Our gates and clamps are driven by air cylinders, each fed by two long hoses from a valve cabinet.
We want an air cylinder that carries its own electric control valve, so that a fitter connects one air line and one cable.

1. Quantity: 20,000 a year, all strokes together. This request is for a 100 mm stroke. Strokes up to 300 mm will follow and should need few new pieces.
2. It must fit our ISO 15552 size 40 brackets. Each end face has a 35 d11 spigot and four M6 threads on a 38 mm square, for screws that enter 16 mm. The end faces are 205 mm apart. The rod end is M12x1.25, 24 mm long, its tip 54 mm ahead of the front face when retracted.
3. Force at 6 bar, after friction: at least 600 N out and 500 N in.
4. Air: filtered, without oil, through a G1/4 port. Pressure can fall to 2 bar; our relief valves open at 8 bar.
5. It moves 5 kg at up to 0.5 m/s and must stop without a knock at both ends, adjustable on site.
6. Supply is 220 V AC, at most 5 VA. With current the rod goes in; if current fails, air must send it out.
7. Maintenance staff must be able to operate the valve by hand, without tools or current, and it must stay operated until released.
8. Space: 110 mm high and 90 mm wide, cable connector included, hose fitting excluded. Only the spigot may project behind the rear face.
9. Mass: at most 1.8 kg.
10. Surroundings: -10 to 50 °C, with splashing water; electrical parts to IP65.
11. The valve must come off while the cylinder stays on the machine.
12. Target cost: 60 euros a piece, assembled and tested.

---

**What the brackets leave open**

The brackets fix the length, the mounting square and the rod thread, and ISO 15552 pairs this size with a 40 mm bore. The force asks for it too. At 6 bar a 32 mm piston pushes π/4 × 32² × 0.6 = 483 N, too little. A 40 mm piston pushes 754 N. With a 16 mm rod it pulls 633 N. That leaves 154 N and 133 N for friction. At 8 bar the push is 1,005 N, and I use this for the load path.

**Where the valve can go**

The valve sits lengthwise above the rear cap and the end of the barrel, on a 22 mm adapter block. Cap, block and valve add up to 53 + 22 + 22 = 97 mm. If the 29 mm coil and its 7 mm nut stood on top, the height would be 133 mm, so the coil lies in line with the valve. The row is 115.5 mm long and ends 5 mm short of the rear face.

The rear chamber is fed straight down through a hollow bolt. The front chamber needs a path along the barrel. A 5 mm channel does not fit in the barrel's 2.75 mm wall, so it would need a lobe of its own along the whole stroke, and a seal at each cap. I use an 8 mm tube outside instead. A new stroke then changes only the lengths of barrel, rod and tube.

**Cap screws in the brackets' places**

The M6 threads for the brackets lie where the caps must be screwed to the barrel. One steel screw does both jobs: its M6 shank holds the cap, and its 9.7 mm head, 21 mm long, has an M6 thread inside. Each shank carries 1,005 / 4 = 251 N.

The barrel is an extruded 6063 profile with four screw channels. A round tube with tie rods would need four more long pieces for every stroke, which the cost target discourages. The wall around the bore is 2.75 mm. The profile's section is about 790 mm², so the barrel weighs about 0.30 kg; the same section in steel would weigh 0.87 kg and break the mass limit. Caps, block and valve body are aluminium too.

**Stopping 5 kg without a knock**

Bumpers alone would have to absorb 0.63 J in the 1.5 mm by which they stand proud, and nobody could adjust them. So a 20 mm spear on each side of the piston enters a lip seal in the cap and traps air, which leaves past a needle. Braking lasts about 26 mm. Balancing the full push at 8 bar and slowing the load takes (1,005 + 24) N / 942 mm² = 1.09 MPa, or 10.9 bar on average. This stresses the barrel wall to 1.09 × 20 / 2.75 = 8 MPa. Polyurethane bumpers take the last contact.

**Moving a spool with 5 VA**

The spool must travel 4.5 mm with six seals on it. A coil this small pulls only a few newtons over half a millimetre, so it opens a 1 mm pilot seat and air does the work.

With a plain 10 mm spool and a return spring, 2 bar gives 15.7 N to share between both directions, under 8 N each. I lead supply air to the spring end and push the other end with a 17 mm piston. At 2 bar this gives 45.4 − 15.7 − 6.7 = 23 N outward and 15.7 + 3.8 = 19.5 N back. The spring therefore stays light.

At rest the spool joins supply to the rear chamber, so the rod goes out when current fails. A copper ring in the core's pole face keeps some pull through the zeros of the alternating current.

Four of the seals cross chamber edges. Every edge has a 22° ramp, so that no seal meets a sharp corner. The narrowest drilled passages on the main air path are 4.5 mm. At 0.5 m/s air passes them at 1,257 × 0.5 / 15.9 = 40 m/s.

A lever on the pilot housing turns a cam under the plunger's rim and lifts it the full 0.5 mm. The plunger then rests on the round of the cam and cannot turn it back.

**Cut, extruded or moulded**

- Caps: sawn from one extruded 6061 section, then turned and drilled. Die casting would waste less metal, but only 0.9 mm separates the port thread from a screw hole, and a pore there would leak.
- Valve body and block: milled from 6061 bar.
- Rod: C45, turned, ground and hard chromed. Piston, spears and spool: turned 6061.
- Pilot housing, end cover, pilot piston and lever: injection moulded. The housing has passages that enter from three sides, and the cost target does not allow milling them at this volume.
- Fixing plate over the coil's guide tube: stamped steel.

**Bought parts**

Seals, rod bush, standard screws, push-in fittings, silencers, coil and connector are catalogue parts. Nitrile and polyurethane seals suit the temperature range. The cylinder is greased at assembly because the air brings no oil.

**Order of assembly**

1. Press the bush into the front cap; fit seals and needles to both caps.
2. Bolt the spears and piston to the rod with an M8 screw and thread locker.
3. Slide the rod into the barrel, add the caps and tighten the screws crosswise.
4. Fit the block on its dowel with the hollow bolt, along with the tube and its fittings.
5. Build the valve with its pilot and coil, and fix it to the block with two M4 screws.
6. Add silencers, connector and rod nut; test for leaks, travel and cushioning.

**Check against the brief**

1. Quantity and strokes: met; three pieces change with the stroke.
2. Brackets: met on the 205 mm length, 38 mm square and 34.9 mm spigots. The rod end is 24 mm long as asked, but this includes a 2.5 mm relief, which leaves 21.5 mm of thread. If the buyer needs thread over the full 24 mm, the relief must move back. The mounting thread begins 4.5 mm below the face, behind the key socket, so a screw that enters 16 mm engages 11.5 mm.
3. Force: 754 N and 633 N before friction; friction to be tested.
4. Air: port met. Shifting at 2 bar depends on seal friction, to be tested. Strength at 8 bar isn't shown for the moulded housing and end cover; it has to be calculated, with creep.
5. Speed and soft stop: to be tested. The rear needle lies under the valve and needs the short arm of a 2 mm key.
6. Electricity: the coil takes 3.5 VA of the 5 VA allowed; its inrush must be checked in the maker's data. The direction is right, but the return at 8 bar isn't sure: air holds the plunger on the 1.6 mm vent seat with 0.8 × π/4 × 1.6² = 1.6 N, against 1.7 N of spring at full lift. The plunger needs a stronger spring. The coil's pull is estimated at 3.5 N against a 1.4 N spring, to be tested.
7. Hand operation: needs no tool or current, and stays on. Its tightness is to be tested: the vent shuts after 0.4 mm of the 0.5 mm lift, and play in the cam's bearing uses part of that margin. The lever must be swung back before the machine runs.
8. Space: met, 97 mm high and about 79 mm wide; only the 4 mm spigot projects behind.
9. Mass: estimated at 1.63 kg, to be weighed.
10. Temperature and IP65: to be tested.
11. Valve removal: met; two screws from above, once hose and cable are off.
12. Cost: not costed. The extruded barrel, shared cap section, moulded pilot parts and catalogue parts serve it. Cutting caps and valve body from solid works against it.

Walls of about 1 mm also lie beside the valve's pipe threads, so taper fittings must not be overtightened; a safe torque must be found before release. Only air holds the rod, and it moves out when current fails: the machine needs a guard and a dump valve.

design.py (build123d, millimetres) builds the pieces and their assembly, and ends with product, the parts list, where each made piece names the folder of its shop programs. Its other words: bodies: what moves as one, the first standing still; joins: how the copies of a body hold; joints: a tree, each at 0 in the pose drawn; holds_by: the pair that keeps a setting, or hand, or load; stops: copies that meet at the end of a range; followers: pushed along until they touch; springs: their two ends; order: each copy with the way it comes from, and how far; show: about six seconds of the product at work; stands: false if it is held, hung or bolted down; mounted: what a wall, door or bench holds; yearly: how many are made in a year; spec: the ratings, loads, sizes and flows of such a product. Part 1 of 2:

FILE: design.py
"""ISO 15552 air cylinder, bore 40, stroke 100, with a pilot-operated 5/2 solenoid valve on its rear cap."""
from math import radians, tan
from typing import NamedTuple

from build123d import *


CUT = Mode.SUBTRACT
PX, NX, PY, NY, PZ, NZ = (1, 0, 0), (-1, 0, 0), (0, 1, 0), (0, -1, 0), (0, 0, 1), (0, 0, -1)


class Thread(NamedTuple):
    d: float
    pitch: float
    core: float


class Holes(NamedTuple):
    """Like holes: their mouths, their way, and size and depth at full diameter."""
    name: str
    at: list
    way: tuple
    d: float
    depth: float
    thread: Thread = None
    tapped: float = 0
    point: float = 140

    @property
    def tip(self):
        return self.depth + self.d / 2 * tan(radians(90 - self.point / 2))


M3, M4, M6, M8 = Thread(3, 0.5, 2.5), Thread(4, 0.7, 3.3), Thread(6, 1, 5), Thread(8, 1.25, 6.8)
M5F, M8F, M12F = Thread(5, 0.5, 4.5), Thread(8, 0.75, 7.25), Thread(12, 1.25, 10.8)
G18, G14 = Thread(9.73, 0.907, 8.8), Thread(13.16, 1.337, 11.8)  # ISO 228 G1/8 and G1/4
CORD, GROOVE, RECESS = 1.6, 2, 1.25  # O-ring cord, width of its groove, depth of its face recess
STOCK = 0.5  # on the port face of the caps' profile
LEAD_IN, FLARE = 0.8, 2 * tan(radians(30))  # cone at a mouth that a seal or bush enters: its depth, and its widening a mm

# Cylinder, ISO 15552
BORE, STROKE, SQUARE = 40, 100, 38
LENGTH = 105 + STROKE
CAP, CAP_L, CAP_CORE, CAP_RIB = 53, 32, 46, 13
AXIS_Z = CAP / 2
CORNERS = [(x * SQUARE / 2, y * SQUARE / 2) for x, y in ((1, 1), (-1, 1), (-1, -1), (1, -1))]
BOSS, BOSS_L, REAR_BOSS_L, NOSE, NOSE_L = 34.9, 10.5, 4, 32, 21  # spigots 35 d11
BARREL_L = LENGTH - 2 * CAP_L
BARREL_D, LOBE, BORE_LEAD, RIB_LINES = 45.5, 10.5, 1.2, (52.4, 7)
PORT_X, PORT_Y, PORT_SEAT, PORT_THREAD = 16, -6.5, 20, 12.5  # ISO 1179 G1/4 ports
NEEDLE_X, NEEDLE_Y = 24.5, 10.5

# Inside the caps
SPIGOT, SPIGOT_END, SPIGOT_RING, SPIGOT_ROOT = 39.92, CAP_L + 6, CAP_L + 3.2, 37.4
POCKET, POCKET_MOUTH, FRONT_FLOOR, REAR_FLOOR = 22, 24, 5.5, 2
CUSHION_D, CUSHION_W, CUSHION_Z = 26, 5, SPIGOT_END - 7
BUSH, BUSH_L, BUSH_STOP = 20, 15, 17.5
WIPER, WIPER_FLOOR, BEAD, BEAD_Z = 26, -10.5, 27.6, -18
BYPASS_UP, NEEDLE_BORE, NEEDLE_SUNK, NEEDLE_TOP, NEEDLE_LIFT = 11.5, 7, 8.4, 24, 1
NEEDLE_KEY, NEEDLE_KEY_L = 2.05, 2  # for an ISO 2936 hexagon key 2

# Sleeve screws
SLEEVE, SLEEVE_L, SLEEVE_SEAT, SHANK_L, KEY, KEY_L = 9.7, 21, 21.5, 24, 6.1, 4

# Rod, from its tip
ROD, ROD_OUT, ROD_THREAD_L, FLATS, FLATS_L = 15.92, 54, 24, 13, 7  # 16 f8 with its chrome
ROD_TURN, NUT_AT, NUT_AF, NUT_H = 45, 10, 17, 7

# Piston
PISTON, PISTON_L, HUB, HUB_SEAL, BUMPER, BUMPER_SUNK, BUMPER_H = 39.5, 26, 12, 14.3, 30, 2, 3.5
SEAL_Z, SEAL_W, SEAL_ROOT, BAND_Z, BAND_W, BAND_ROOT = 5, 3.5, 31, 13, 8, 36.9
SPEAR, SPEAR_L, SPEAR_FLOOR, SPEAR_BORE, SPEAR_NECK, LIP = 20, 35, 6, 16.25, 18, 1.5
PISTON_X = SPIGOT_END + BUMPER_H - BUMPER_SUNK + STROKE
HUB_X = (PISTON_X + BUMPER_SUNK, PISTON_X + PISTON_L - BUMPER_SUNK)
ROD_SHOULDER = ROD_OUT + HUB_X[0] - SPEAR_FLOOR
ROD_L = ROD_OUT + HUB_X[1] + SPEAR_FLOOR / 2

# Valve, about the middle of its body
VALVE_L, VALVE_W, VALVE_H, BLOCK_W, BLOCK_H = 50, 35, 22, 36, 22
VALVE_X, VALVE_Z, TUBE_Z = 168, CAP + BLOCK_H + VALVE_H / 2, CAP + BLOCK_H / 2
END, SIDE, TOP = VALVE_L / 2, VALVE_W / 2, VALVE_H / 2
COVER_L, COVER_LUG, PILOT_L, PLATE_T, COIL_L, COIL_NUT_L = 7, 4.3, 21, 1.5, 29, 7
PILOT_X = VALVE_X - END - PILOT_L
COIL_X = PILOT_X - PLATE_T - COIL_L
EXHAUST_X, NOTCH, NOTCH_H = 18, 8, 4.2
VALVE_SCREWS = [(-9.8, 12.5), (9.8, -12.5)]
END_SCREWS = [(13.5, 7.2), (-13.5, -7.2)]
COVER_NOTCHES = [(SIDE, TOP), (-SIDE, -TOP)]
PLATE_W, PLATE_H, PLATE_R, PLATE_HOLE, SCREW_HOLE, SINK = 34.2, 21.6, 1.5, 9.1, 3.6, 5.6

# Spool and pilot stage
SPOOL_Y, SPOOL_BORE, SHIFT, CHAMBER, OUTLET, PITCH, THROAT, THROAT_X = -3.5, 10, 4.5, 12.4, 10.5, 8, 4.5, 15.9
# Exhaust, front outlet, supply, rear outlet, exhaust, as (diameter, x, x); the outlets' are shallow to leave a wall under the inlet
CHAMBERS = [(CHAMBER, -17.4, -13.8), (OUTLET, -10.5, -5.5), (CHAMBER, -2.2, 2.2), (OUTLET, 5.5, 10.5), (CHAMBER, 13.8, 17.4)]
RAMP, RAMP_RUN, MOUTH = 10.9, 1.25, 0.4  # a ramp of 22 degrees leads the seals over each chamber's edges
LEADS = [[(top, x), (SPOOL_BORE, x + s * RAMP_RUN * (top - SPOOL_BORE))]
         for d, *ends in CHAMBERS for top in [min(d, RAMP)] for x, s in zip(ends, (-1, 1))]
SPOOL, SPOOL_ROOT, SPOOL_GROOVE, SPOOL_SEAL, SPOOL_END, COLLAR = 9.9, 6, 1.6, 10.2, 23.75, 1.6
SPOOL_RINGS = [-21.75, -14.25, -1.75, 1.75, 14.25, 21.75]
SPOOL_NECKS = [(SPOOL_RINGS[i] + COLLAR, SPOOL_RINGS[i + 1] - COLLAR) for i in (1, 3)]
PILOT_BORE, PILOT_FLOOR, PILOT_HUB, PILOT_HUB_L, PILOT_SEAL_L = 17, 12, 13, 2.7, 2.4
GALLERY_Y, GALLERY_RECESS, CROSSING, SEAT_Z, ORIFICE, BALL, BALL_Y = -14.6, 0.8, 10, 5, 1, 2, -16.3
PILOT_PISTON_L = PILOT_L - PILOT_FLOOR + END - SHIFT / 2 - SPOOL_END
PLUNGER, PLUNGER_L, PLUNGER_AF, RIM, RIM_T, LIFT = 7.2, 17.5, 6.4, 8.6, 0.5, 0.5
PAD, PAD_T, PAD_STEM, BITE = 2.5, 1.5, 1.5, 0.1  # each seat bites this deep into its pad
GUIDE, GUIDE_BORE, GUIDE_L, FLANGE, FLANGE_T = 8.9, 7.3, 18, 13.8, 1
CORE_X = PILOT_X + SEAT_Z - PLUNGER_L - LIFT
CORE_L, CORE_SPIGOT = CORE_X - COIL_X + 5, CORE_X - PILOT_X + GUIDE_L
SHADING_BORE, SHADING, SHADING_L = 4.1, 6, 1.9
POLE, POLE_GROOVE, POLE_L = SHADING_BORE + 0.05, 6.2, 2
SPRING_POCKET, COVER_POCKET = 10, 5
SPOOL_SPRING = dict(wire=0.5, outer=4, active_coils=20, free_length=24.5,
                    fitted_length=END + SHIFT / 2 - SPOOL_END + SPRING_POCKET + COVER_POCKET)
PLUNGER_SPRING = dict(wire=0.5, outer=8.4, active_coils=2, free_length=6.1, fitted_length=SEAT_Z - RIM_T - FLANGE_T)

# Override: a cam under the plunger's rim, turned by a lever that hangs down past the cable gland
CAM, CAM_FLAT, CAM_TIP, CAM_L, JOURNAL, GLAND_Y = 2.6, 0.5, -2, 7, 4.2, -7.5
CAM_AT = (-2, SEAT_Z - LIFT + CAM / 2)
LEVER_L, LEVER_W, LEVER_H, LEVER_Z, LEVER_OFF, SWING, PEG, PEG_AT = 16, 3, 4, 15.6, -30, 75, 2.2, 4.5
PIN, PIN_L, PIN_AT = 1.5, 10, (-11, -4.1)

# Connector (about the coil's axis) and fittings
PLUG_Y, PLUG_L, PLUG_W, PLUG_H, GASKET_T = -16.5, 28, 26.5, 20, 1.5
BANJO_MOUTH, FITTING_L, TUBE, TUBE_BORE, TUBE_IN = 30, 21.5, 8, 5, 16

ROD_HOLE = Holes("piston bolt", [(0, 0, ROD_L)], NZ, M8.core, 23, M8, 19)
SPOOL_HOLES = [  # supply air reaches the spring end and returns the spool; the larger pilot piston overcomes it
    Holes("spring pocket", [(0, 0, SPOOL_END)], NZ, 4.3, SPRING_POCKET, point=180),
    Holes("return air way", [(0, 0, SPOOL_END)], NZ, 3, SPOOL_END + 0.8),
    Holes("return air tap", [(SPOOL / 2, 0, 0)], NX, 1, SPOOL / 2, point=118)]
NEEDLE_PILOT = Holes("socket pilot", [(0, 0, 0)], NZ, NEEDLE_KEY, NEEDLE_KEY_L + 1)
SLEEVE_HOLE = Holes("mounting thread", [(0, 0, SLEEVE_L)], NZ, M6.core, 18.2, M6, 16.5, 118)  # ISO 15552
BARREL_HOLES = [Holes("cap screws", [(x, y, z) for x, y in CORNERS], way, M6.core, 17, M6, 17, 180)
                for z, way in ((0, PZ), (BARREL_L, NZ))]
VALVE_PORTS = [
    Holes("inlet G1/4", [(0, SIDE, 0)], NY, G14.core, 14.55, G14, PORT_THREAD, 180),
    Holes("exhausts G1/8", [(x, SIDE, 0) for x in (-EXHAUST_X, EXHAUST_X)], NY, G18.core, 10.5, G18, 8.5, 180),
    Holes("exhaust throats", [(x, SIDE, 0) for x in (-THROAT_X, THROAT_X)], NY, THROAT, SIDE - SPOOL_Y),
    Holes("inlet throat, on to the pilot gallery", [(0, SIDE, 0)], NY, THROAT, SIDE - GALLERY_Y)]
VALVE_FACE = [
    Holes("valve screws", [(x, y, -TOP) for x, y in VALVE_SCREWS], PZ, 4.3, VALVE_H - NOTCH_H + 0.2),
    Holes("outlets", [(x, 0, -TOP) for x in (-PITCH, PITCH)], PZ, 4.5, TOP),
    Holes("seal recesses", [(x, 0, -TOP) for x in (-PITCH, PITCH)], PZ, 8.3, RECESS, point=180)]
GALLERY_SEAL = Holes("gallery seal recess", [(-END, GALLERY_Y, 0)], PX, 4, GALLERY_RECESS, point=180)
BALL_SEAT = Holes("ball seat", [(-SIDE, 0, CROSSING)], PX, BALL - 0.03, 2.2, point=118)
VALVE_SMALL = [
    *[Holes("end screws", [(s * END, y, z) for y, z in END_SCREWS], (-s, 0, 0), M3.core, 9.5, M3, 8.5, 118) for s in (-1, 1)],
    Holes("pilot gallery", [(GALLERY_RECESS - END, GALLERY_Y, 0)], PX, 2.3, END - 2.5, point=118),
    Holes("side hole", [(13.5, -SIDE, -7.2)], PY, 1.5, 2, point=118)]  # blind

# Adapter block, about the point under the middle of the valve
BLOCK_END, BOLT_X = END + COVER_L, LENGTH - PORT_X - VALVE_X
FLUTE, FLUTES = 14, [(15, -BLOCK_W / 2 - 3), (13.5, BLOCK_W / 2 + 2)]
BOLT_BORE, BOLT_SEAT, LINK, LINK_Z, LINK_H, LINK_REACH = 16, 4, 15, 7, 5, 5.2
BOLT_HEAD, BOLT_SHANK, BOLT_RING, BOLT_ROOT, WAIST = 17.5, 14, 13.5, 13.4, (12, 2, 9)
DOWEL, DOWEL_L, DOWEL_X, DOWEL_Y = 5, 12, 10.5, 6.5  # keeps the block from swivelling on its bolt
CAP_DOWEL = Holes("dowel", [(-DOWEL_Y, CAP / 2, DOWEL_X)], NY, DOWEL + 0.1, DOWEL_L / 2)
BLOCK_DOWEL = Holes("dowel", [(LENGTH - DOWEL_X - VALVE_X, DOWEL_Y - PORT_Y, 0)], PZ, DOWEL + 0.1, DOWEL_L / 2 + 0.3)
BLOCK_PORT = Holes("tube port G1/4", [(-END, 0, BLOCK_H / 2)], PX, G14.core, 18, G14, PORT_THREAD)
BLOCK_TOP = [
    Holes("bolt hole", [(BOLT_X, 0, BLOCK_H)], NZ, 13.5, BLOCK_H + 0.5),
    Holes("feeds", [(x, 0, BLOCK_H) for x in (-PITCH, PITCH)], NZ, 5, 13),
    Holes("valve screws", [(x, y, BLOCK_H) for x, y in VALVE_SCREWS], NZ, M4.core, 11.5, M4, 9)]
BOLT_HOLES = [
    Holes("air way", [(0, 0, -BOLT_SHANK)], PZ, 6.5, BOLT_SHANK + 8.5),
    Holes("socket pilot", [(0, 0, BOLT_HEAD)], NZ, KEY, KEY_L + 1),
    Holes("cross hole", [(-WAIST[0] / 2, 0, 5.5)], PX, 5, WAIST[0] + 0.5, point=118)]

# Turned outlines, as (diameter, z)
ROD_END = [(10.2, 0), (M12F.d, 0.9), (M12F.d, ROD_THREAD_L), (ROD - 1.2, ROD_THREAD_L), (ROD, ROD_THREAD_L + 1.2)]
ROD_RELIEF = (10.2, ROD_THREAD_L - 2.5, ROD_THREAD_L)  # run-out for the threading tool
ROD_SPIGOT = [(ROD, ROD_SHOULDER), (HUB - 0.04, ROD_SHOULDER), (HUB - 0.04, ROD_L - 1), (HUB - 1, ROD_L)]
PISTON_LINE = [(PISTON - 1, 0), (PISTON, 1), (PISTON, PISTON_L - 1), (PISTON - 1, PISTON_L)]
SPEAR_LINE = [(SPEAR_NECK, 0), (SPEAR_NECK, LIP), (SPEAR, LIP), (SPEAR, SPEAR_L - 2.5), (SPEAR - 2, SPEAR_L)]
SPIGOT_LINE = [(SPIGOT, CAP_L), (SPIGOT, SPIGOT_END - 0.6), (SPIGOT - 0.8, SPIGOT_END)]
POCKET_LINE = [(POCKET_MOUTH, SPIGOT_END), (POCKET_MOUTH, CUSHION_Z + 1), (POCKET, CUSHION_Z + 1)]
WIPER_LINE = [(WIPER + FLARE * LEAD_IN, -NOSE_L), (WIPER, LEAD_IN - NOSE_L), (WIPER, WIPER_FLOOR), (BUSH_STOP, WIPER_FLOOR)]
BUSH_LINE = [(BUSH + FLARE * LEAD_IN, FRONT_FLOOR), (BUSH, FRONT_FLOOR - LEAD_IN), (BUSH, FRONT_FLOOR - BUSH_L),
             (BUSH_STOP, FRONT_FLOOR - BUSH_L)]
NOSE_LINE = [(NOSE - 2, -NOSE_L), (NOSE, 1 - NOSE_L), (NOSE, -BOSS_L - 1.5), (BOSS, -BOSS_L), (BOSS, 0)]
BOSS_LINE = [(BOSS - 1.6, -REAR_BOSS_L), (BOSS, 0.8 - REAR_BOSS_L), (BOSS, 0)]
SLEEVE_LINE = [(M6.d - 1.2, -SHANK_L), (M6.d, 0.6 - SHANK_L), (M6.d, 0), (SLEEVE - 0.6, 0), (SLEEVE, 0.3),
               (SLEEVE, SLEEVE_L - 0.3), (SLEEVE - 0.6, SLEEVE_L)]
NEEDLE_LINE = [(1.2, -15.5), (2.6, -11.5), (2.6, -9.7), (M5F.d - 0.8, -9.7), (M5F.d, -9.3), (M5F.d, -4.5),
               (NEEDLE_BORE - 0.1, -4.5), (NEEDLE_BORE - 0.1, 0)]
NEEDLE_GROOVES = [(4.2, -5.6, -4.5), (4.4, -3.7, -1.7)]
BOLT_LINE = [(11.2, -BOLT_SHANK), (G14.d, 1 - BOLT_SHANK), (G14.d, 0), (BOLT_BORE - 0.1, 0), (BOLT_BORE - 0.1, BOLT_HEAD)]
BOLT_GROOVES = [(11.2, -3, 0), WAIST, (BOLT_ROOT, BOLT_RING - GROOVE / 2, BOLT_RING + GROOVE / 2)]
SPOOL_LINE = [(SPOOL, -SPOOL_END), (SPOOL, SPOOL_END)]
SPOOL_GROOVES = [(SPOOL_ROOT, z - SPOOL_GROOVE / 2, z + SPOOL_GROOVE / 2) for z in SPOOL_RINGS] + [(SPOOL_ROOT, *n) for n in SPOOL_NECKS]
PIN_GROOVE = (CAM, CAM_TIP - PIN_AT[0] - PIN / 2, CAM_TIP - PIN_AT[0] + PIN / 2 + 0.2)
PLUNGER_LINE = [(RIM, 0), (RIM, RIM_T), (PLUNGER, RIM_T), (PLUNGER, PLUNGER_L)]
PAD_LINE = [(PAD, 0), (PAD, PAD_T), (PAD_STEM, PAD_T), (PAD_STEM, PLUNGER_L - PAD_T), (PAD, PLUNGER_L - PAD_T), (PAD, PLUNGER_L)]
GUIDE_LINE = [(FLANGE, -FLANGE_T), (FLANGE, 0), (GUIDE, 0), (GUIDE, GUIDE_L)]
CORE_SEAT = [(1.6, -BITE), (2, 0), (GUIDE_BORE - 0.04, 0), (GUIDE_BORE - 0.04, CORE_SPIGOT), (GUIDE, CORE_SPIGOT)]
CORE_STUD = [(GUIDE, CORE_L - 5.6), (M8F.d, CORE_L - 5.6), (M8F.d, CORE_L - 0.5), (M8F.d - 1, CORE_L)]
CORE_RELIEF, VENT, VENT_WAY = (6.9, CORE_L - 5.6, CORE_L - 4), 1.2, (2.5, CORE_L - 4)


def axial(at, way):
    return Plane(origin=at, z_dir=way)


def spin(line, mode=Mode.ADD, on=Plane.XY, ring=False):
    """Revolves (diameter, z) points, closed to the axis unless they are a ring's section."""
    line = line if ring else [(0, line[0][1]), *line, (0, line[-1][1])]
    with BuildSketch(Plane(on.origin, on.x_dir, -on.y_dir)) as section:
        Polygon(*dict.fromkeys((d / 2, z) for d, z in line), align=None)
    revolve(section.sketch, Axis(on.origin, on.z_dir), mode=mode)


def disc(d, z0, z1, mode=Mode.ADD, on=Plane.XY, draft=0):
    """A round of diameter d at z0, which narrows by the draft toward z1."""
    spin([(d, z0), (d - 2 * abs(z1 - z0) * tan(radians(draft)), z1)], mode, on)


def sleeve(inner, outer, z0, z1, mode=Mode.ADD, on=Plane.XY):
    spin([(inner, z0), (outer, z0), (outer, z1), (inner, z1)], mode, on, ring=True)


def drafted(outline, z0, z1, angle, mode=Mode.ADD, radius=0):
    """Extrudes a sketch from z0, narrowing by the draft angle toward z1, where its edges take the radius."""
    for face in outline.sketch.faces():
        with BuildPart() as prism:
            extrude(Pos(0, 0, z0) * face, z1 - z0, PZ)
            draft(prism.faces().sort_by(Axis.Z)[1:-1], axial((0, 0, z0), (0, 0, z1 - z0)), angle)
            if radius:
                fillet(prism.edges().group_by(Axis.Z)[-1 if z1 > z0 else 0], radius)
        add(prism.part, mode=mode)


def grooves(*each):
    for root, z0, z1 in each:
        sleeve(root, BORE + 1, z0, z1, CUT)


def drill(*each):
    for h in each:
        for at in h.at:
            spin([(h.d, 0), (h.d, h.depth), (0, h.tip)], CUT, axial(at, h.way))
            if h.thread:
                disc(h.thread.d, 0, h.tapped, CUT, axial(at, h.way))


def lead_in(d, at, way):
    spin([(d + FLARE * LEAD_IN, 0), (d, LEAD_IN)], CUT, axial(at, way))


def hexagon(flats, z0, z1, mode=Mode.ADD, on=Plane.XY):
    """A socket, or a head with chamfered corners."""
    with BuildPart() as head:
        with BuildSketch(Plane.XY.offset(z0)):
            RegularPolygon(flats / 2, 6, major_radius=False)
        extrude(amount=z1 - z0)
        if mode != CUT:
            spin([(flats - 0.4, z0), (flats * 1.2, z0 + flats / 15), (flats * 1.2, z1 - flats / 15), (flats - 0.4, z1)], Mode.INTERSECT)
    add(on.location * head.part, mode=mode)


# Cylinder

def barrel_section():
    with BuildSketch() as section:
        Circle(BARREL_D / 2)
        with Locations(*CORNERS):
            RectangleRounded(LOBE, LOBE, 3.5)
        with PolarLocations(BARREL_D / 2, 4, 45):
            Rectangle(7, 10)
        for turn in (0, 180):  # side ribs, whose lips close the sensor grooves
            Polygon((20, -7), (23.6, -7), (23.6, -8.4), (25.2, -8.4), (26, -5), (26, 5), (25.2, 8.4), (23.6, 8.4), (23.6, 7), (20, 7),
                    align=None, rotation=turn)
        fillet([v for v in section.vertices() if abs(v.Y) < 9], 0.4)
        fillet([v for v in section.vertices() if abs(v.Y) > 9 and Vector(v).length < BARREL_D / 2 + 0.1], 1.5)
        with GridLocations(*RIB_LINES, 2, 2):  # two fine lines along each rib
            Circle(0.4, mode=CUT)
    return section.sketch


def make_barrel():
    with BuildPart() as barrel:
        extrude(barrel_section(), BARREL_L)
        mouth = BORE + FLARE * BORE_LEAD
        spin([(mouth, 0), (BORE, BORE_LEAD), (BORE, BARREL_L - BORE_LEAD), (mouth, BARREL_L)], CUT)
        with Locations(*CORNERS):
            Hole(M6.core / 2)
        drill(*BARREL_HOLES)
    return barrel.part


def cap_section():
    with BuildSketch() as section:
        Circle(CAP_CORE / 2)
        with Locations(*CORNERS[2:]):
            Circle((CAP - SQUARE) / 2)
        with Locations((0, SQUARE / 2)):
            SlotCenterToCenter(SQUARE, CAP - SQUARE)
        Rectangle(CAP, CAP_RIB)
        fillet([v for v in section.vertices() if Vector(v).length < CAP_CORE / 2 + 0.1], 1.2)
        fillet([v for v in section.vertices() if abs(v.X) > CAP / 2 - 0.1 and abs(v.Y) < CAP_RIB], 0.8)
        with Locations((0, CAP / 2)):
            Rectangle(SQUARE, 2 * STOCK)
    return section.sketch


def cap_holes(side):
    """The holes in a cap's top, in its outer face and in its spigot."""
    port, needle = [(side * PORT_Y, CAP / 2, PORT_X)], [(side * NEEDLE_Y, CAP / 2, NEEDLE_X)]
    corners = [(x, y, 0) for x, y in CORNERS]
    return ([Holes("port G1/4", port, NY, G14.core, 20, G14, RECESS + PORT_THREAD),
             Holes("port seal recess", port, NY, PORT_SEAT, RECESS, point=180),
             Holes("needle bore", needle, NY, NEEDLE_BORE, NEEDLE_SUNK, point=180),
             Holes("needle thread", [(side * NEEDLE_Y, CAP / 2 - NEEDLE_SUNK, NEEDLE_X)], NY, M5F.core, 7.85, M5F, 5.6),
             Holes("needle seat", needle, NY, 2, 24)],
            [Holes("screw heads", corners, PZ, SLEEVE + 0.3, SLEEVE_SEAT, point=180),
             Holes("screw holes", corners, PZ, 6.4, CAP_L + 0.5)],
            [Holes("cushion bypass", [(side * NEEDLE_Y, BYPASS_UP, SPIGOT_END)], NZ, 1.6, SPIGOT_END - NEEDLE_X, point=118)])


def cap(side, boss, floor):
    with BuildPart() as part:
        extrude(Pos(0, 0, boss[0][1]) * cap_section(), SPIGOT_END - boss[0][1])
        spin([*boss, (2 * CAP, 0), (2 * CAP, CAP_L), *SPIGOT_LINE], Mode.INTERSECT)
        split(bisect_by=Plane.XZ.offset(-CAP / 2))
        grooves((SPIGOT_ROOT, SPIGOT_RING - GROOVE / 2, SPIGOT_RING + GROOVE / 2))
        spin([*POCKET_LINE, (POCKET, floor)], CUT)
        disc(CUSHION_D, CUSHION_Z, CUSHION_Z + CUSHION_W, CUT)
        for holes in cap_holes(side):
            drill(*holes)
        lead_in(NEEDLE_BORE, (side * NEEDLE_Y, CAP / 2, NEEDLE_X), NY)
    return part.part


def make_front_cap():
    with BuildPart() as front:
        add(cap(1, NOSE_LINE, FRONT_FLOOR))
        spin(WIPER_LINE + BUSH_LINE[::-1], CUT)
        disc(BEAD, BEAD_Z, BEAD_Z + GROOVE, CUT)
    return front.part


def make_rear_cap():
    with BuildPart() as rear:
        add(cap(-1, BOSS_LINE, REAR_FLOOR))
        drill(CAP_DOWEL)
    return rear.part


def make_sleeve_screw():
    with BuildPart() as screw:
        spin(SLEEVE_LINE)
        hexagon(KEY, SLEEVE_L - KEY_L, SLEEVE_L, CUT)
        drill(SLEEVE_HOLE)
    return screw.part


def make_rod():
    with BuildPart() as rod:
        spin(ROD_END + ROD_SPIGOT)
        grooves(ROD_RELIEF)
        with BuildSketch(Plane.XY.offset(ROD_THREAD_L)):
            Circle(ROD)
            Rectangle(FLATS, FLATS, mode=CUT)
        extrude(amount=FLATS_L, mode=CUT)
        drill(ROD_HOLE)
    return rod.part


def make_piston():
    with BuildPart() as piston:
        spin(PISTON_LINE)
        grooves((SEAL_ROOT, SEAL_Z, SEAL_Z + SEAL_W), (BAND_ROOT, BAND_Z, BAND_Z + BAND_W))
        Hole(HUB / 2)
        disc(BUMPER, 0, BUMPER_SUNK, CUT)
        disc(BUMPER, PISTON_L - BUMPER_SUNK, PISTON_L, CUT)
        disc(HUB_SEAL, BUMPER_SUNK, BUMPER_SUNK + GROOVE, CUT)  # squeezes its O-ring onto the rod's spigot
    return piston.part


def make_cushion_spear():
    with BuildPart() as spear:
        spin(SPEAR_LINE)
        with Locations((0, 0, SPEAR_L)):
            CounterBoreHole(HUB / 2, SPEAR_BORE / 2, SPEAR_L - SPEAR_FLOOR)
    return spear.part


def make_bumper():
    with BuildPart() as bumper:
        spin([(SPEAR_NECK + 0.2, 0), (BUMPER + 0.2, 0), (BUMPER + 0.1, BUMPER_SUNK), (BUMPER - 1, BUMPER_H), (SPEAR + 1, BUMPER_H),
              (SPEAR + 0.6, LIP), (SPEAR_NECK + 0.3, LIP)], ring=True)  # the spear's shoulder traps its inner lip
        with Locations((0, 0, BUMPER_H)), PolarLocations(BUMPER / 2, 4):  # notches let air past it at the start of a stroke
            Box(BUMPER / 2, 4, 2, mode=CUT)
    return bumper.part


def make_wear_ring():
    with BuildPart() as band:
        sleeve(BAND_ROOT, BORE - 0.2, 0, BAND_W - 0.2)
        with Locations((BORE / 2, 0)):
            Box(6, 1.5, 2 * BAND_W, mode=CUT)
    return band.part


def make_cushion_needle():
    with BuildPart() as needle:
        spin(NEEDLE_LINE)
        grooves(*NEEDLE_GROOVES)
        drill(NEEDLE_PILOT)
        hexagon(NEEDLE_KEY, -NEEDLE_KEY_L, 0, CUT)
    return needle.part


# Air connection

def make_adapter_block():
    with BuildPart() as block:
        with BuildSketch():
            with Locations((COVER_L / 2, 0)):
                Rectangle(END + BLOCK_END, BLOCK_W)
            with Locations(*FLUTES):
                Circle(FLUTE / 2, mode=CUT)
        extrude(amount=BLOCK_H)
        disc(BOLT_BORE, BOLT_SEAT, BLOCK_H, CUT, axial((BOLT_X, 0), PZ))
        lead_in(BOLT_BORE, (BOLT_X, 0, BLOCK_H), NZ)
        with BuildSketch(Plane.XY.offset(LINK_Z)), Locations((BOLT_X - LINK_REACH / 2, 0)):
            SlotCenterToCenter(LINK_REACH, LINK)
        extrude(amount=LINK_H, mode=CUT)
        drill(BLOCK_PORT, BLOCK_DOWEL, *BLOCK_TOP)
    return block.part


def make_hollow_bolt():
    with BuildPart() as bolt:
        spin(BOLT_LINE)
        grooves(*BOLT_GROOVES)
        drill(*BOLT_HOLES)
        hexagon(KEY, BOLT_HEAD - KEY_L, BOLT_HEAD, CUT)
    return bolt.part


# Valve

def make_valve_body():
    spool = axial((0, SPOOL_Y, 0), PX)
    with BuildPart() as body:
        Box(VALVE_L, VALVE_W, VALVE_H)
        spin([(SPOOL_BORE + MOUTH, -END), (SPOOL_BORE, MOUTH - END), (SPOOL_BORE, END - MOUTH), (SPOOL_BORE + MOUTH, END)], CUT, spool)
        for chamber in CHAMBERS:
            disc(*chamber, CUT, spool)
        for lead in LEADS:
            spin(lead, CUT, spool)
        with BuildSketch(Plane.XY.offset(TOP)):
            for x, y in VALVE_SCREWS:
                SlotCenterPoint((x, 2 * y), (x, y), NOTCH)
        extrude(amount=-NOTCH_H, mode=CUT)
        drill(*VALVE_PORTS, *VALVE_FACE, GALLERY_SEAL, *VALVE_SMALL)
    return body.part


def make_spool():
    with BuildPart() as spool:
        spin(SPOOL_LINE)
        grooves(*SPOOL_GROOVES)
        drill(*SPOOL_HOLES)
    return spool.part


def cover_hollow():
    # The sealed spring room with its O-ring recess, and coring
    with BuildPart() as hollow:
        spin([(15.5, 0), (15.5, RECESS), (11.6, RECESS), (11.4, COVER_POCKET)], on=axial((SPOOL_Y, 0), PZ))
        with BuildSketch() as pockets:
            Polygon((0.5, -9), (15.5, -9), (15.5, 2.2), (9, 2.2), (9, 9), (0.5, 9), (4.6, 5.2), (6.3, 0), (4.6, -5.2), align=None)
            Polygon((-15.5, 9), (-15.5, -2.4), (-12.5, -2.4), (-12.5, 1.5), (-11.1, 5.2), (-7, 9), align=None)
            fillet(pockets.vertices(), 0.8)
        drafted(pockets, 0, COVER_POCKET, 1, radius=0.5)
    return hollow.part


def make_end_cover():
    with BuildPart() as cover:
        with BuildSketch():
            RectangleRounded(VALVE_W, VALVE_H, 1)
        extrude(amount=COVER_L, taper=1)
        fillet(cover.edges().group_by(Axis.Z)[-1], 0.6)
        with BuildSketch() as notches, Locations(*COVER_NOTCHES):
            RectangleRounded(14.6, 14.2, 3.3)
        drafted(notches, COVER_L, COVER_LUG, 1, CUT, 0.4)
        add(cover_hollow(), mode=CUT)
        stop = SPOOL_END + SHIFT / 2 - END  # the spool lands on this rim
        spin([(4.4, COVER_POCKET), (8.2, COVER_POCKET), (8, stop), (4.6, stop)], on=axial((SPOOL_Y, 0), PZ), ring=True)
        with Locations(*END_SCREWS):
            Hole(1.7)
    return cover.part


def pilot_valve_side():
    # Piston bore with its vent, supply gallery, screw holes and coring
    with BuildPart() as rooms:
        spin([(PILOT_BORE + 0.6, PILOT_L), (PILOT_BORE + 0.08, PILOT_L - 0.5), (PILOT_BORE - 0.08, PILOT_FLOOR)], on=axial((SPOOL_Y, 0), PZ))
        with Locations((SPOOL_Y, 2 - TOP, PILOT_L - 0.5)):
            Box(2, 4, 1)
        disc(2, PILOT_L, CROSSING, on=axial((GALLERY_Y, 0), PZ), draft=1)
        for at in END_SCREWS:
            disc(3.7, PILOT_L, 0, on=axial(at, PZ), draft=0.55)
        with BuildSketch() as pocket:
            Polygon((2.5, -8.8), (15.2, -8.8), (15.2, 3.4), (9.8, 3.4), (9.8, 8.8), (2.5, 8.8), (7, 2.8), (7, -2.8), align=None)
            fillet(pocket.vertices(), 1)
        drafted(pocket, PILOT_L, 2.5, 1, radius=0.5)
        disc(4, PILOT_L, PILOT_FLOOR, on=axial((-13.4, 7), PZ), draft=1)
    return rooms.part


def pilot_cross_bores():
    # The supply's way to the seat, and the override's bearings with the room for its O-ring
    with BuildPart() as bores:
        spin([(1.8, -VALVE_W), (1.8, -SIDE), (1.45, 0.9)], on=axial((0, 0, CROSSING), PX))
        spin([(JOURNAL + 0.8, -VALVE_W), (JOURNAL + 0.8, -SIDE), (JOURNAL + 0.27, LEAD_IN - SIDE), (JOURNAL + 0.1, GLAND_Y),
              (CAM + 0.14, GLAND_Y), (CAM + 0.05, CAM_TIP - 0.5)], on=axial((0, *CAM_AT), PX))
    return bores.part


def make_pilot_housing(reamed=True):
    with BuildPart() as housing:
        with BuildSketch() as outline:
            RectangleRounded(VALVE_W, VALVE_H, 1.2)
        drafted(outline, PILOT_L, 0, 1)
        # Plunger room with the pilot seat, and the recesses for flange and O-ring
        disc(RIM + 0.8, 0, 7.8, CUT, draft=1)
        disc(11.6, 0, FLANGE_T + 0.75, CUT)
        disc(FLANGE + 0.3, 0, FLANGE_T, CUT)
        spin([(1.4, SEAT_Z - BITE), (2.6, SEAT_Z + 0.7), (3, 8)])
        # Orifice, feed to the piston, hole for the override's pin, and coring
        disc(ORIFICE, 0, CROSSING, CUT)
        disc(1.6, 7, PILOT_FLOOR, CUT, axial((3.3, 0), PZ))
        disc(PIN + 0.2, 0, PIN_L + 0.2, CUT, axial(PIN_AT, PZ), draft=0.5)
        with BuildSketch() as pockets:
            Polygon((-15.2, 8.8), (-15.2, 2.8), (-8.5, 2.8), (-2.5, 8.8), align=None)
            Polygon((-9.8, -5.8), (-9.8, -8.8), (-2.5, -8.8), (-5.5, -5.8), align=None)
            fillet(pockets.vertices(), 0.7)
        drafted(pockets, 0, CROSSING, 1, CUT, 0.5)
        for turn, side in ((LEVER_OFF, -1), (LEVER_OFF + SWING, 1)):  # stops for the override's lever
            at = Plane((-SIDE, *CAM_AT), PZ, NX).location * Rot(0, 0, turn) * Pos(side * (LEVER_W + PEG) / 2, -PEG_AT)
            disc(PEG, -1, 1.6, on=Plane(at))
        add([pilot_valve_side(), pilot_cross_bores()], mode=CUT)
        if reamed:
            drill(BALL_SEAT)
    return housing.part


def make_pilot_piston():
    with BuildPart() as piston:
        spin([(PILOT_HUB - 0.1, 0), (PILOT_HUB, PILOT_HUB_L), (PILOT_BORE - 0.4, PILOT_HUB_L), (PILOT_BORE - 0.4, 4), (8, 4), (7.8, PILOT_PISTON_L)])
        spin([(9.6, 0), (9.4, 1.6), (4.6, 1.6), (4.4, PILOT_PISTON_L - 2)], CUT)
        fillet([e for e in piston.edges().filter_by(GeomType.CIRCLE) if e.radius < 4.75], 0.5)
        Box(PILOT_BORE, 2.4, 1.2, mode=CUT)
    return piston.part


def make_override():
    """Off, its flat clears the plunger by 0.3; on, the plunger rests on the round and can't turn it back."""
    with BuildPart() as override:
        spin([(CAM, 0), (CAM, CAM_L), (JOURNAL, CAM_L), (JOURNAL + 0.16, LEVER_Z)])
        grooves(PIN_GROOVE)
        with Locations((-CAM_FLAT, 0)):
            Box(CAM, CAM, 3, align=(Align.MAX, Align.CENTER, Align.MIN), mode=CUT)
        with BuildSketch() as lever:
            Circle(2.7)
            with PolarLocations(LEVER_L / 2, 1, LEVER_OFF - 90):
                SlotOverall(LEVER_L, LEVER_W)
        drafted(lever, LEVER_Z, LEVER_Z + LEVER_H, 1, radius=0.4)
        disc(2, LEVER_Z + LEVER_H, LEVER_Z, CUT, draft=1)
    return override.part


def make_fixing_plate():
    with BuildPart() as plate:
        with BuildSketch():
            RectangleRounded(PLATE_W, PLATE_H, PLATE_R)
            Circle(PLATE_HOLE / 2, mode=CUT)
        extrude(amount=PLATE_T)
        with Locations(*[(-y, z, PLATE_T) for y, z in END_SCREWS]):
            CounterSinkHole(SCREW_HOLE / 2, SINK / 2, counter_sink_angle=90)
    return plate.part


def make_guide_tube():
    with BuildPart() as guide:
        spin(GUIDE_LINE)
        Hole(GUIDE_BORE / 2)
    return guide.part


def make_core():
    with BuildPart() as core:
        spin(CORE_SEAT + CORE_STUD)
        grooves(CORE_RELIEF)
        sleeve(POLE, POLE_GROOVE, 0, POLE_L, CUT)
        Hole(VENT / 2)
        drill(Holes("vent", [(0, 0, CORE_L)], NZ, *VENT_WAY))
    return core.part


def make_shading_ring():
    """Its current delays the flux through the core's inner pole, so that the pull on AC never falls to zero."""
    return tubular(SHADING_BORE, SHADING, SHADING_L)


def make_plunger():
    with BuildPart() as plunger:
        spin(PLUNGER_LINE)
        with BuildSketch(Plane.XY.offset(2 * RIM_T)), GridLocations(0, PLUNGER_AF + 1, 1, 2):  # pilot air vents along the flats
            Rectangle(PLUNGER, 1)
        extrude(amount=PLUNGER_L, mode=CUT)
        spin(PAD_LINE, CUT)
    return plunger.part


def make_seat_pad():
    """Both pads and the stem that ties them, vulcanised into the plunger flush with its faces."""
    with BuildPart() as pad:
        spin(PAD_LINE)
    return pad.part


def make_coil_nut():
    with BuildPart() as nut:
        disc(19.5, 0, COIL_NUT_L, draft=1)
        fillet(nut.edges().sort_by(Axis.Z)[-1], 0.6)
        with BuildSketch() as flutes, PolarLocations(11, 8):
            Circle(2.8)
        drafted(flutes, COIL_NUT_L, 2, 1, CUT, 0.5)
        disc(M8F.d, 0, COIL_NUT_L - 1.4, CUT)
        spin([(11.6, 0), (13.8, 0), (13.5, 5.2), (11.9, 5.2)], CUT, ring=True)  # coring
        Hole(0.75)
    return nut.part


def tubular(inner, outer, length):
    with BuildPart() as tube:
        sleeve(inner, outer, 0, length)
    return tube.part


def coil_spring(wire, outer, fitted_length, **_):
    return tubular(outer - 2 * wire, outer, fitted_length)


def make_spool_spring():
    return coil_spring(**SPOOL_SPRING)


def make_plunger_spring():
    return coil_spring(**PLUNGER_SPRING)


# Bought parts

def o_ring(bore, cord=CORD):
    with BuildPart() as ring:
        Torus((bore + cord) / 2, cord / 2)
    return ring.part


def make_gallery_plug():
    with BuildPart() as ball:
        Sphere(BALL / 2)
    return ball.part


def revolved(*line, ring=False):
    with BuildPart() as part:
        spin(list(line), ring=ring)
    return part.part


def cap_screw(d, length, head, key):
    with BuildPart() as screw:
        spin([(0.8 * d, -length), (d, 0.1 * d - length), (d, 0), (head, 0), (head, 0.9 * d), (head - 0.2 * d, d)])
        hexagon(key, 0.45 * d, d, CUT)
    return screw.part


def cross_screw(length, head):
    with BuildPart() as screw:
        spin([(2.3, -length), (M3.d, 0.35 - length), *head])
        with Locations((0, 0, head[-1][1])):
            for turn in (0, 90):
                Box(2.9, 0.7, 2.4, rotation=(0, 0, turn), mode=CUT)
    return screw.part


def pan_screw(length):
    return cross_screw(length, [(M3.d, 0), (5.6, 0), (5.6, 1.1), (4.8, 1.9), (3.2, 2.4)])


def make_pilot_screw():
    return cross_screw(30, [(M3.d, (M3.d - SINK) / 2), (SINK, 0)])


def make_rod_nut():
    with BuildPart() as nut:
        hexagon(NUT_AF, 0, NUT_H)
        Hole(M12F.d / 2)
    return nut.part


def make_rod_seal():
    mouth = -NOSE_L
    return revolved((WIPER, mouth), (WIPER, BEAD_Z), (BEAD, BEAD_Z), (BEAD, BEAD_Z + 1), (WIPER, BEAD_Z + GROOVE),
                    (WIPER, WIPER_FLOOR - 4), (WIPER + 0.6, WIPER_FLOOR - 1), (WIPER - 1.5, WIPER_FLOOR), (23, WIPER_FLOOR),
                    (21, WIPER_FLOOR - 3), (19, WIPER_FLOOR - 0.5), (15.3, WIPER_FLOOR - 1), (16.4, WIPER_FLOOR - 4),
                    (16.4, mouth + 2), (15.5, mouth - 0.8), (17.5, mouth - 0.8), (20, mouth + 1.5), (22, mouth), ring=True)


def make_piston_seal():
    return revolved((SEAL_ROOT - 0.6, 1), (SEAL_ROOT + 1, 0.2), (35.5, 0.8), (BORE - 1, 0.2), (BORE + 0.8, 1.2), (BORE + 0.8, 2.3),
                    (BORE - 1, 3.3), (35.5, 2.7), (SEAL_ROOT + 1, 3.3), (SEAL_ROOT - 0.6, 2.5), ring=True)


def make_cushion_seal():
    """Its lip points at the piston: trapped air presses it shut, incoming air lifts it."""
    return revolved((SPEAR + 1.4, 0), (CUSHION_D + 0.3, 0), (CUSHION_D + 0.3, CUSHION_W), (23.6, CUSHION_W), (22.8, 2.8),
                    (SPEAR + 1.2, CUSHION_W - 0.2), (SPEAR - 0.6, CUSHION_W - 0.6), ring=True)


def make_pilot_seal():
    return revolved((PILOT_HUB - 0.3, 0), (PILOT_HUB + 1.2, 0), (PILOT_BORE - 1.8, 1.5), (PILOT_BORE - 0.7, 0), (PILOT_BORE + 0.4, 0),
                    (PILOT_BORE - 0.3, PILOT_SEAL_L), (PILOT_HUB, PILOT_SEAL_L), ring=True)


def make_spool_seal():
    """As fitted: stretched 7% into a deep, close groove that holds it against the flow, and squeezed 5% by the bore."""
    with BuildPart() as seal:
        with BuildSketch(Plane.XZ), Locations(((SPOOL_SEAL + SPOOL_ROOT) / 4, 0)):
            SlotOverall((SPOOL_SEAL - SPOOL_ROOT) / 2, SPOOL_GROOVE - 0.1)
        revolve(axis=Axis.Z)
    return seal.part


def make_banjo_bolt():
    with BuildPart() as bolt:
        spin([(G14.d, -9), (G14.d, 1), (16.5, 1), (16.5, 3), (14, 3), (14, 7), (11, 7), (11, 14), (14, 14), (14, 17)])
        hexagon(14, 16.5, 21.5)
        disc(7, -9, 14, CUT)
        disc(5, -7, 7, CUT, axial((0, 0, BLOCK_H / 2), PX))
    return bolt.part


def make_banjo_body():
    socket = axial((0, 0, BLOCK_H / 2), PX)
    with BuildPart() as body:
        disc(18.5, 3, 16.5)
        fillet(body.edges().filter_by(GeomType.CIRCLE), 0.7)
        spin([(10.4, 0), (10.4, 13), (14.5, 15.5), (14.5, BANJO_MOUTH - 4)], on=socket)
        with Locations((11, 0, BLOCK_H / 2)):
            Box(10, 13.5, 1.6)
        Hole(7)
        spin([(TUBE_BORE, 0), (TUBE_BORE, BANJO_MOUTH - TUBE_IN), (TUBE, BANJO_MOUTH - TUBE_IN), (TUBE, BANJO_MOUTH)], CUT, socket)
        disc(12, BANJO_MOUTH - 11, BANJO_MOUTH, CUT, socket)
    return body.part


def push_in_socket(mouth):
    # Tube stop, seal room and the cone that closes the collet, for tube 8
    line = [(TUBE, TUBE_IN), (TUBE, 10), (10.4, 10), (10.4, 8), (9, 8), (9, 7.2), (10.7, 7.2), (10, 5.5), (10, 0)]
    spin([(d, mouth - depth) for d, depth in line], CUT)


def make_banjo_collar():
    with BuildPart() as collar:
        spin([(12.08, -11), (12.08, -4), (13.4, -4), (13.4, -2.6)])
        push_in_socket(0)
    return collar.part


def make_straight_fitting():
    with BuildPart() as fitting:
        spin([(G14.d, -8), (G14.d, 0), (16, 0), (16, 2), (13.5, 2), (13.5, FITTING_L - 2.6)])
        hexagon(14, 2, FITTING_L - 5)
        Hole(2.75)
        push_in_socket(FITTING_L)
    return fitting.part


def make_release_sleeve():
    return revolved((8, -6), (7.6, -7), (10.6, -7), (10, -5.5), (10, -1.4), (14, -1.4), (14, -0.4), (13.2, 0), (8, 0), ring=True)


def make_silencer():
    with BuildPart() as silencer:
        spin([(G18.d, -6), (G18.d, 0), (11, 0), (11, 5), (9.5, 5.8)])
        hexagon(12, 0, 3.8)
        disc(6, -6, 4.3, CUT)
    return silencer.part


def blades(mode):
    # Two coil blades and the earth blade, industrial form B
    with Locations((PLUG_Y - 4, 0, 0)):
        with Locations((0, 5.5, -5), (0, -5.5, -5)):
            Box(8, 0.8, 4.8, mode=mode)
        with Locations((0, 0, 7)):
            Box(8, 4.8, 0.8, mode=mode)


def make_coil():
    with BuildPart() as coil:
        with Locations((PLUG_Y, 0, 0)):
            Box(28.5, VALVE_H - 0.4, COIL_L, align=(Align.MIN, Align.CENTER, Align.CENTER))
        fillet(coil.edges(), 1.2)
        Hole(GUIDE / 2 + 0.1)
        blades(Mode.ADD)
        disc(M3.d, PLUG_Y, PLUG_Y + 7, CUT, Plane.YZ)
    return coil.part


def make_connector_gasket():
    with BuildPart() as gasket:
        with BuildSketch(Plane.YZ.offset(PLUG_Y)):
            RectangleRounded(PLUG_H, PLUG_L, 1.5)
            Circle(1.6, mode=CUT)
        extrude(amount=-1.2 * GASKET_T)  # as thick as it is before the screw squeezes it
        blades(CUT)
    return gasket.part


def make_connector():
    face = PLUG_Y - GASKET_T - PLUG_W
    gland = axial((face + 8.8, 0, 0), PZ)
    with BuildPart() as plug:
        with Locations((face + PLUG_W / 2, 0, 0)):
            Box(PLUG_W, PLUG_H, PLUG_L)
        fillet(plug.edges(), 1)
        with Locations((face + 11.5, PLUG_H / 2, 0), (face + 11.5, -PLUG_H / 2, 0)):
            Box(16, 1, 19, mode=CUT)
        spin([(14, 8), (17, 12), (17, 29), (15, 29), (15, 30), (17.5, 30), (17.5, 31.5)], on=gland)
        hexagon(17, 31.5, 36.5, on=gland)
        disc(8, 22, 36.5, CUT, gland)
        spin([(8, face), (8, face + 3), (3.2, face + 3), (3.2, PLUG_Y)], CUT, Plane.YZ)
        blades(CUT)
    return plug.part


def place(x, y=0, z=AXIS_Z, way=1):
    """Lays a piece's z along the cylinder, rearward (way 1) or forward (way -1), with its y upward."""
    return Plane((x, y, z), (0, way, 0), (way, 0, 0)).location


def in_valve(x, y=0, z=0, way=1):
    return place(x, PORT_Y + y, VALVE_Z + z, way)


def across(x, y, way=1):
    """Lays a piece's z across the valve, at the height of its axis."""
    return Plane((x, PORT_Y + y, VALVE_Z), (1, 0, 0), (0, way, 0)).location

CAPS = [place(0), place(LENGTH, way=-1)]
HUBS = [place(HUB_X[0], way=-1), place(HUB_X[1])]
NEEDLES = [Pos(x, NEEDLE_Y, AXIS_Z + NEEDLE_TOP) for x in (NEEDLE_X, LENGTH - NEEDLE_X)]
FRONT_PORT, REAR_PORT = Pos(PORT_X, PORT_Y, CAP), Pos(LENGTH - PORT_X, PORT_Y, CAP)
MOUTH_X = (PORT_X + BANJO_MOUTH, VALVE_X - END - FITTING_L)
MOUTHS = [place(MOUTH_X[0], PORT_Y, TUBE_Z), place(MOUTH_X[1], PORT_Y, TUBE_Z, -1)]
TUBE_L = MOUTH_X[1] - MOUTH_X[0] + 2 * TUBE_IN
AT_SPOOL = in_valve(VALVE_X - SHIFT / 2, SPOOL_Y)
AT_PILOT_PISTON = in_valve(PILOT_X + PILOT_FLOOR, SPOOL_Y)
AT_PLUNGER = in_valve(PILOT_X + SEAT_Z, way=-1)
AT_OVERRIDE = Pos(0, 0, CAM_AT[0]) * across(PILOT_X + CAM_AT[1], CAM_TIP, -1)
AT_COIL = in_valve(COIL_X + COIL_L / 2)
AT_SPOOL_SPRING = AT_SPOOL * Pos(0, 0, SPOOL_END - SPRING_POCKET)
AT_PLUNGER_SPRING = AT_PLUNGER * Pos(0, 0, RIM_T)

if __name__ == "__main__":
    sleeve_screw, spool_ring = make_sleeve_screw(), make_spool_seal()
    assembly = Compound(children=[
        place(CAP_L) * make_barrel(),  # Barrel-1
        CAPS[0] * make_front_cap(),  # Front cap-1
        CAPS[1] * make_rear_cap(),  # Rear cap-1
        *[c * Pos(x, y, SLEEVE_SEAT) * Rot(180, 0, 0) * sleeve_screw for c in CAPS for x, y in CORNERS],  # Sleeve screw
        *[c * Pos(0, 0, SPIGOT_RING) * o_ring(37.1) for c in CAPS],  # Cap O-ring
        *[c * Pos(0, 0, CUSHION_Z) * make_cushion_seal() for c in CAPS],  # Cushion seal
        *[n * make_cushion_needle() for n in NEEDLES],  # Cushion needle
        *[n * Pos(0, 0, NEEDLE_GROOVES[1][1] + GROOVE / 2) * o_ring(4.1) for n in NEEDLES],  # Needle O-ring
        *[n * Pos(0, 0, NEEDLE_LIFT) * tubular(4.6, NEEDLE_BORE + 0.2, 0.4) for n in NEEDLES],  # Needle retainer
        place(FRONT_FLOOR - BUSH_L) * tubular(16, BUSH + 0.05, BUSH_L),  # Rod bush-1
        CAPS[0] * make_rod_seal(),  # Rod seal-1
        place(-ROD_OUT) * Rot(0, 0, ROD_TURN) * make_rod(),  # Rod-1
        place(NUT_AT - ROD_OUT) * Rot(0, 0, 20) * make_rod_nut(),  # Rod nut-1
        place(PISTON_X) * make_piston(),  # Piston-1
        place(PISTON_X + SEAL_Z) * make_piston_seal(),  # Piston seal-1
        place(PISTON_X + BAND_Z + 0.1) * make_wear_ring(),  # Wear ring-1
        place(HUB_X[0] + GROOVE / 2) * o_ring(11.5, 1.5),  # Piston O-ring-1
        *[h * make_cushion_spear() for h in HUBS],  # Cushion spear
        *[h * make_bumper() for h in HUBS],  # Bumper
        HUBS[1] * Pos(0, 0, SPEAR_FLOOR) * tubular(8.4, 16, 1.6),  # Piston washer-1
        HUBS[1] * Pos(0, 0, SPEAR_FLOOR + 1.6) * cap_screw(8, 20, 13, 6),  # Piston bolt-1
        Pos(VALVE_X, PORT_Y, CAP) * make_adapter_block(),  # Adapter block-1
        Pos(LENGTH - DOWEL_X, DOWEL_Y, CAP - DOWEL_L / 2) * revolved((DOWEL, 0), (DOWEL, DOWEL_L)),  # Block dowel-1
        REAR_PORT * Pos(0, 0, BOLT_SEAT) * make_hollow_bolt(),  # Hollow bolt-1
        REAR_PORT * Pos(0, 0, BOLT_SEAT + BOLT_RING) * o_ring(13.1),  # Bolt O-ring-1
        REAR_PORT * Pos(0, 0, -RECESS / 2) * o_ring(17, 1.5),  # Port O-ring-1
        FRONT_PORT * Pos(0, 0, -RECESS) * tubular(13.2, 17.8, RECESS + 1),  # Banjo washer-1
        FRONT_PORT * make_banjo_bolt(),  # Banjo bolt-1
        FRONT_PORT * make_banjo_body(),  # Banjo body-1
        MOUTHS[1] * Pos(0, 0, -FITTING_L) * make_straight_fitting(),  # Straight fitting-1
        MOUTHS[0] * make_banjo_collar(),  # Banjo collar-1
        MOUTHS[0] * make_release_sleeve(),  # Banjo sleeve-1
        MOUTHS[1] * make_release_sleeve(),  # Fitting sleeve-1
        MOUTHS[0] * Pos(0, 0, -9) * o_ring(7.7, 1.5),  # Banjo seal-1
        MOUTHS[1] * Pos(0, 0, -9) * o_ring(7.7, 1.5),  # Fitting seal-1
        MOUTHS[0] * Pos(0, 0, -TUBE_IN) * tubular(TUBE_BORE, TUBE, TUBE_L),  # Tube-1
        Pos(VALVE_X, PORT_Y, VALVE_Z) * make_valve_body(),  # Valve body-1
        *[Pos(VALVE_X + x, PORT_Y, VALVE_Z - TOP + RECESS / 2) * o_ring(5.1) for x in (-PITCH, PITCH)],  # Face O-ring
        *[Pos(VALVE_X + x, PORT_Y + y, VALVE_Z + TOP - NOTCH_H) * cap_screw(4, 25, 7, 3) for x, y in VALVE_SCREWS],  # Valve screw
        *[across(VALVE_X + x, SIDE) * make_silencer() for x in (-EXHAUST_X, EXHAUST_X)],  # Silencer
        AT_SPOOL * make_spool(),  # Spool-1
        *[AT_SPOOL * Pos(0, 0, z) * spool_ring for z in SPOOL_RINGS],  # Spool O-ring
        AT_SPOOL_SPRING * make_spool_spring(),  # Spool spring-1
        in_valve(VALVE_X + END) * make_end_cover(),  # End cover-1
        in_valve(VALVE_X + END + RECESS / 2, SPOOL_Y) * o_ring(12.1),  # Cover O-ring-1
        *[in_valve(VALVE_X + END + COVER_LUG, y, z) * pan_screw(10) for y, z in END_SCREWS],  # Cover screw
        in_valve(PILOT_X) * make_pilot_housing(),  # Pilot housing-1
        AT_PILOT_PISTON * make_pilot_piston(),  # Pilot piston-1
        AT_PILOT_PISTON * Pos(0, 0, PILOT_HUB_L - PILOT_SEAL_L) * make_pilot_seal(),  # Pilot seal-1
        in_valve(VALVE_X - END + GALLERY_RECESS / 2, GALLERY_Y) * o_ring(2, 1),  # Gallery O-ring-1
        across(PILOT_X + CROSSING, BALL_Y) * make_gallery_plug(),  # Gallery plug-1
        AT_OVERRIDE * make_override(),  # Override-1
        AT_OVERRIDE * Pos(0, 0, CAM_L - 0.5) * o_ring(2.5, 1),  # Override O-ring-1
        in_valve(PILOT_X, *PIN_AT) * revolved((PIN, 0), (PIN, PIN_L)),  # Override pin-1
        AT_PLUNGER * make_plunger(),  # Plunger-1
        AT_PLUNGER * make_seat_pad(),  # Seat pad-1
        AT_PLUNGER_SPRING * make_plunger_spring(),  # Plunger spring-1
        in_valve(PILOT_X, way=-1) * make_guide_tube(),  # Guide tube-1
        in_valve(PILOT_X + FLANGE_T + 0.38) * o_ring(9.5, 1),  # Guide O-ring-1
        in_valve(CORE_X, way=-1) * make_core(),  # Core-1
        in_valve(CORE_X - POLE_L) * make_shading_ring(),  # Shading ring-1
        in_valve(PILOT_X, way=-1) * make_fixing_plate(),  # Fixing plate-1
        *[in_valve(PILOT_X - PLATE_T, y, z, -1) * make_pilot_screw() for y, z in END_SCREWS],  # Pilot screw
        AT_COIL * make_coil(),  # Coil-1
        in_valve(COIL_X, way=-1) * make_coil_nut(),  # Coil nut-1
        AT_COIL * make_connector_gasket(),  # Connector gasket-1
        AT_COIL * make_connector(),  # Connector-1
        across(COIL_X + COIL_L / 2, PLUG_Y - GASKET_T - PLUG_W + 3, -1) * pan_screw(30),  # Connector screw-1
    ])


def made(name, material, finish, **more):
    return {name: {"folder": name.lower().replace(" ", "_"), "material": material, "finish": finish, **more}}


def bought(name, what, material, finish, **more):
    return {name: {"bought": what, "material": material, "finish": finish, **more}}


def thread(size, z0, z1, male=True):
    return {"male": male, "d": size.d, "pitch": size.pitch, "from": [0, 0, z0], "to": [0, 0, z1]}


def tapped(*each):
    return [{"male": False, "d": h.thread.d, "pitch": h.thread.pitch, "from": at, "to": Vector(at) + Vector(h.way) * h.tapped}
            for h in each if h.thread for at in h.at]


def copies(name, *numbers):
    return [f"{name}-{n}" for n in numbers]


def put(what, way=None, travel=30, **more):
    return {"put": [what] if isinstance(what, str) else what, **({"from": way, "travel": travel} if way else {}), **more}


def slide(name, at, axis, travel, **more):
    return {"name": name, "type": "slide", "on": "frame", "moves": name, "at": at.position, "axis": axis, "range": [0, travel], **more}


def spring(copy, body, at, sizes):
    return {"copy": copy, "from": [body, at.position], "to": ["frame", (at * Pos(0, 0, sizes["fitted_length"])).position]}
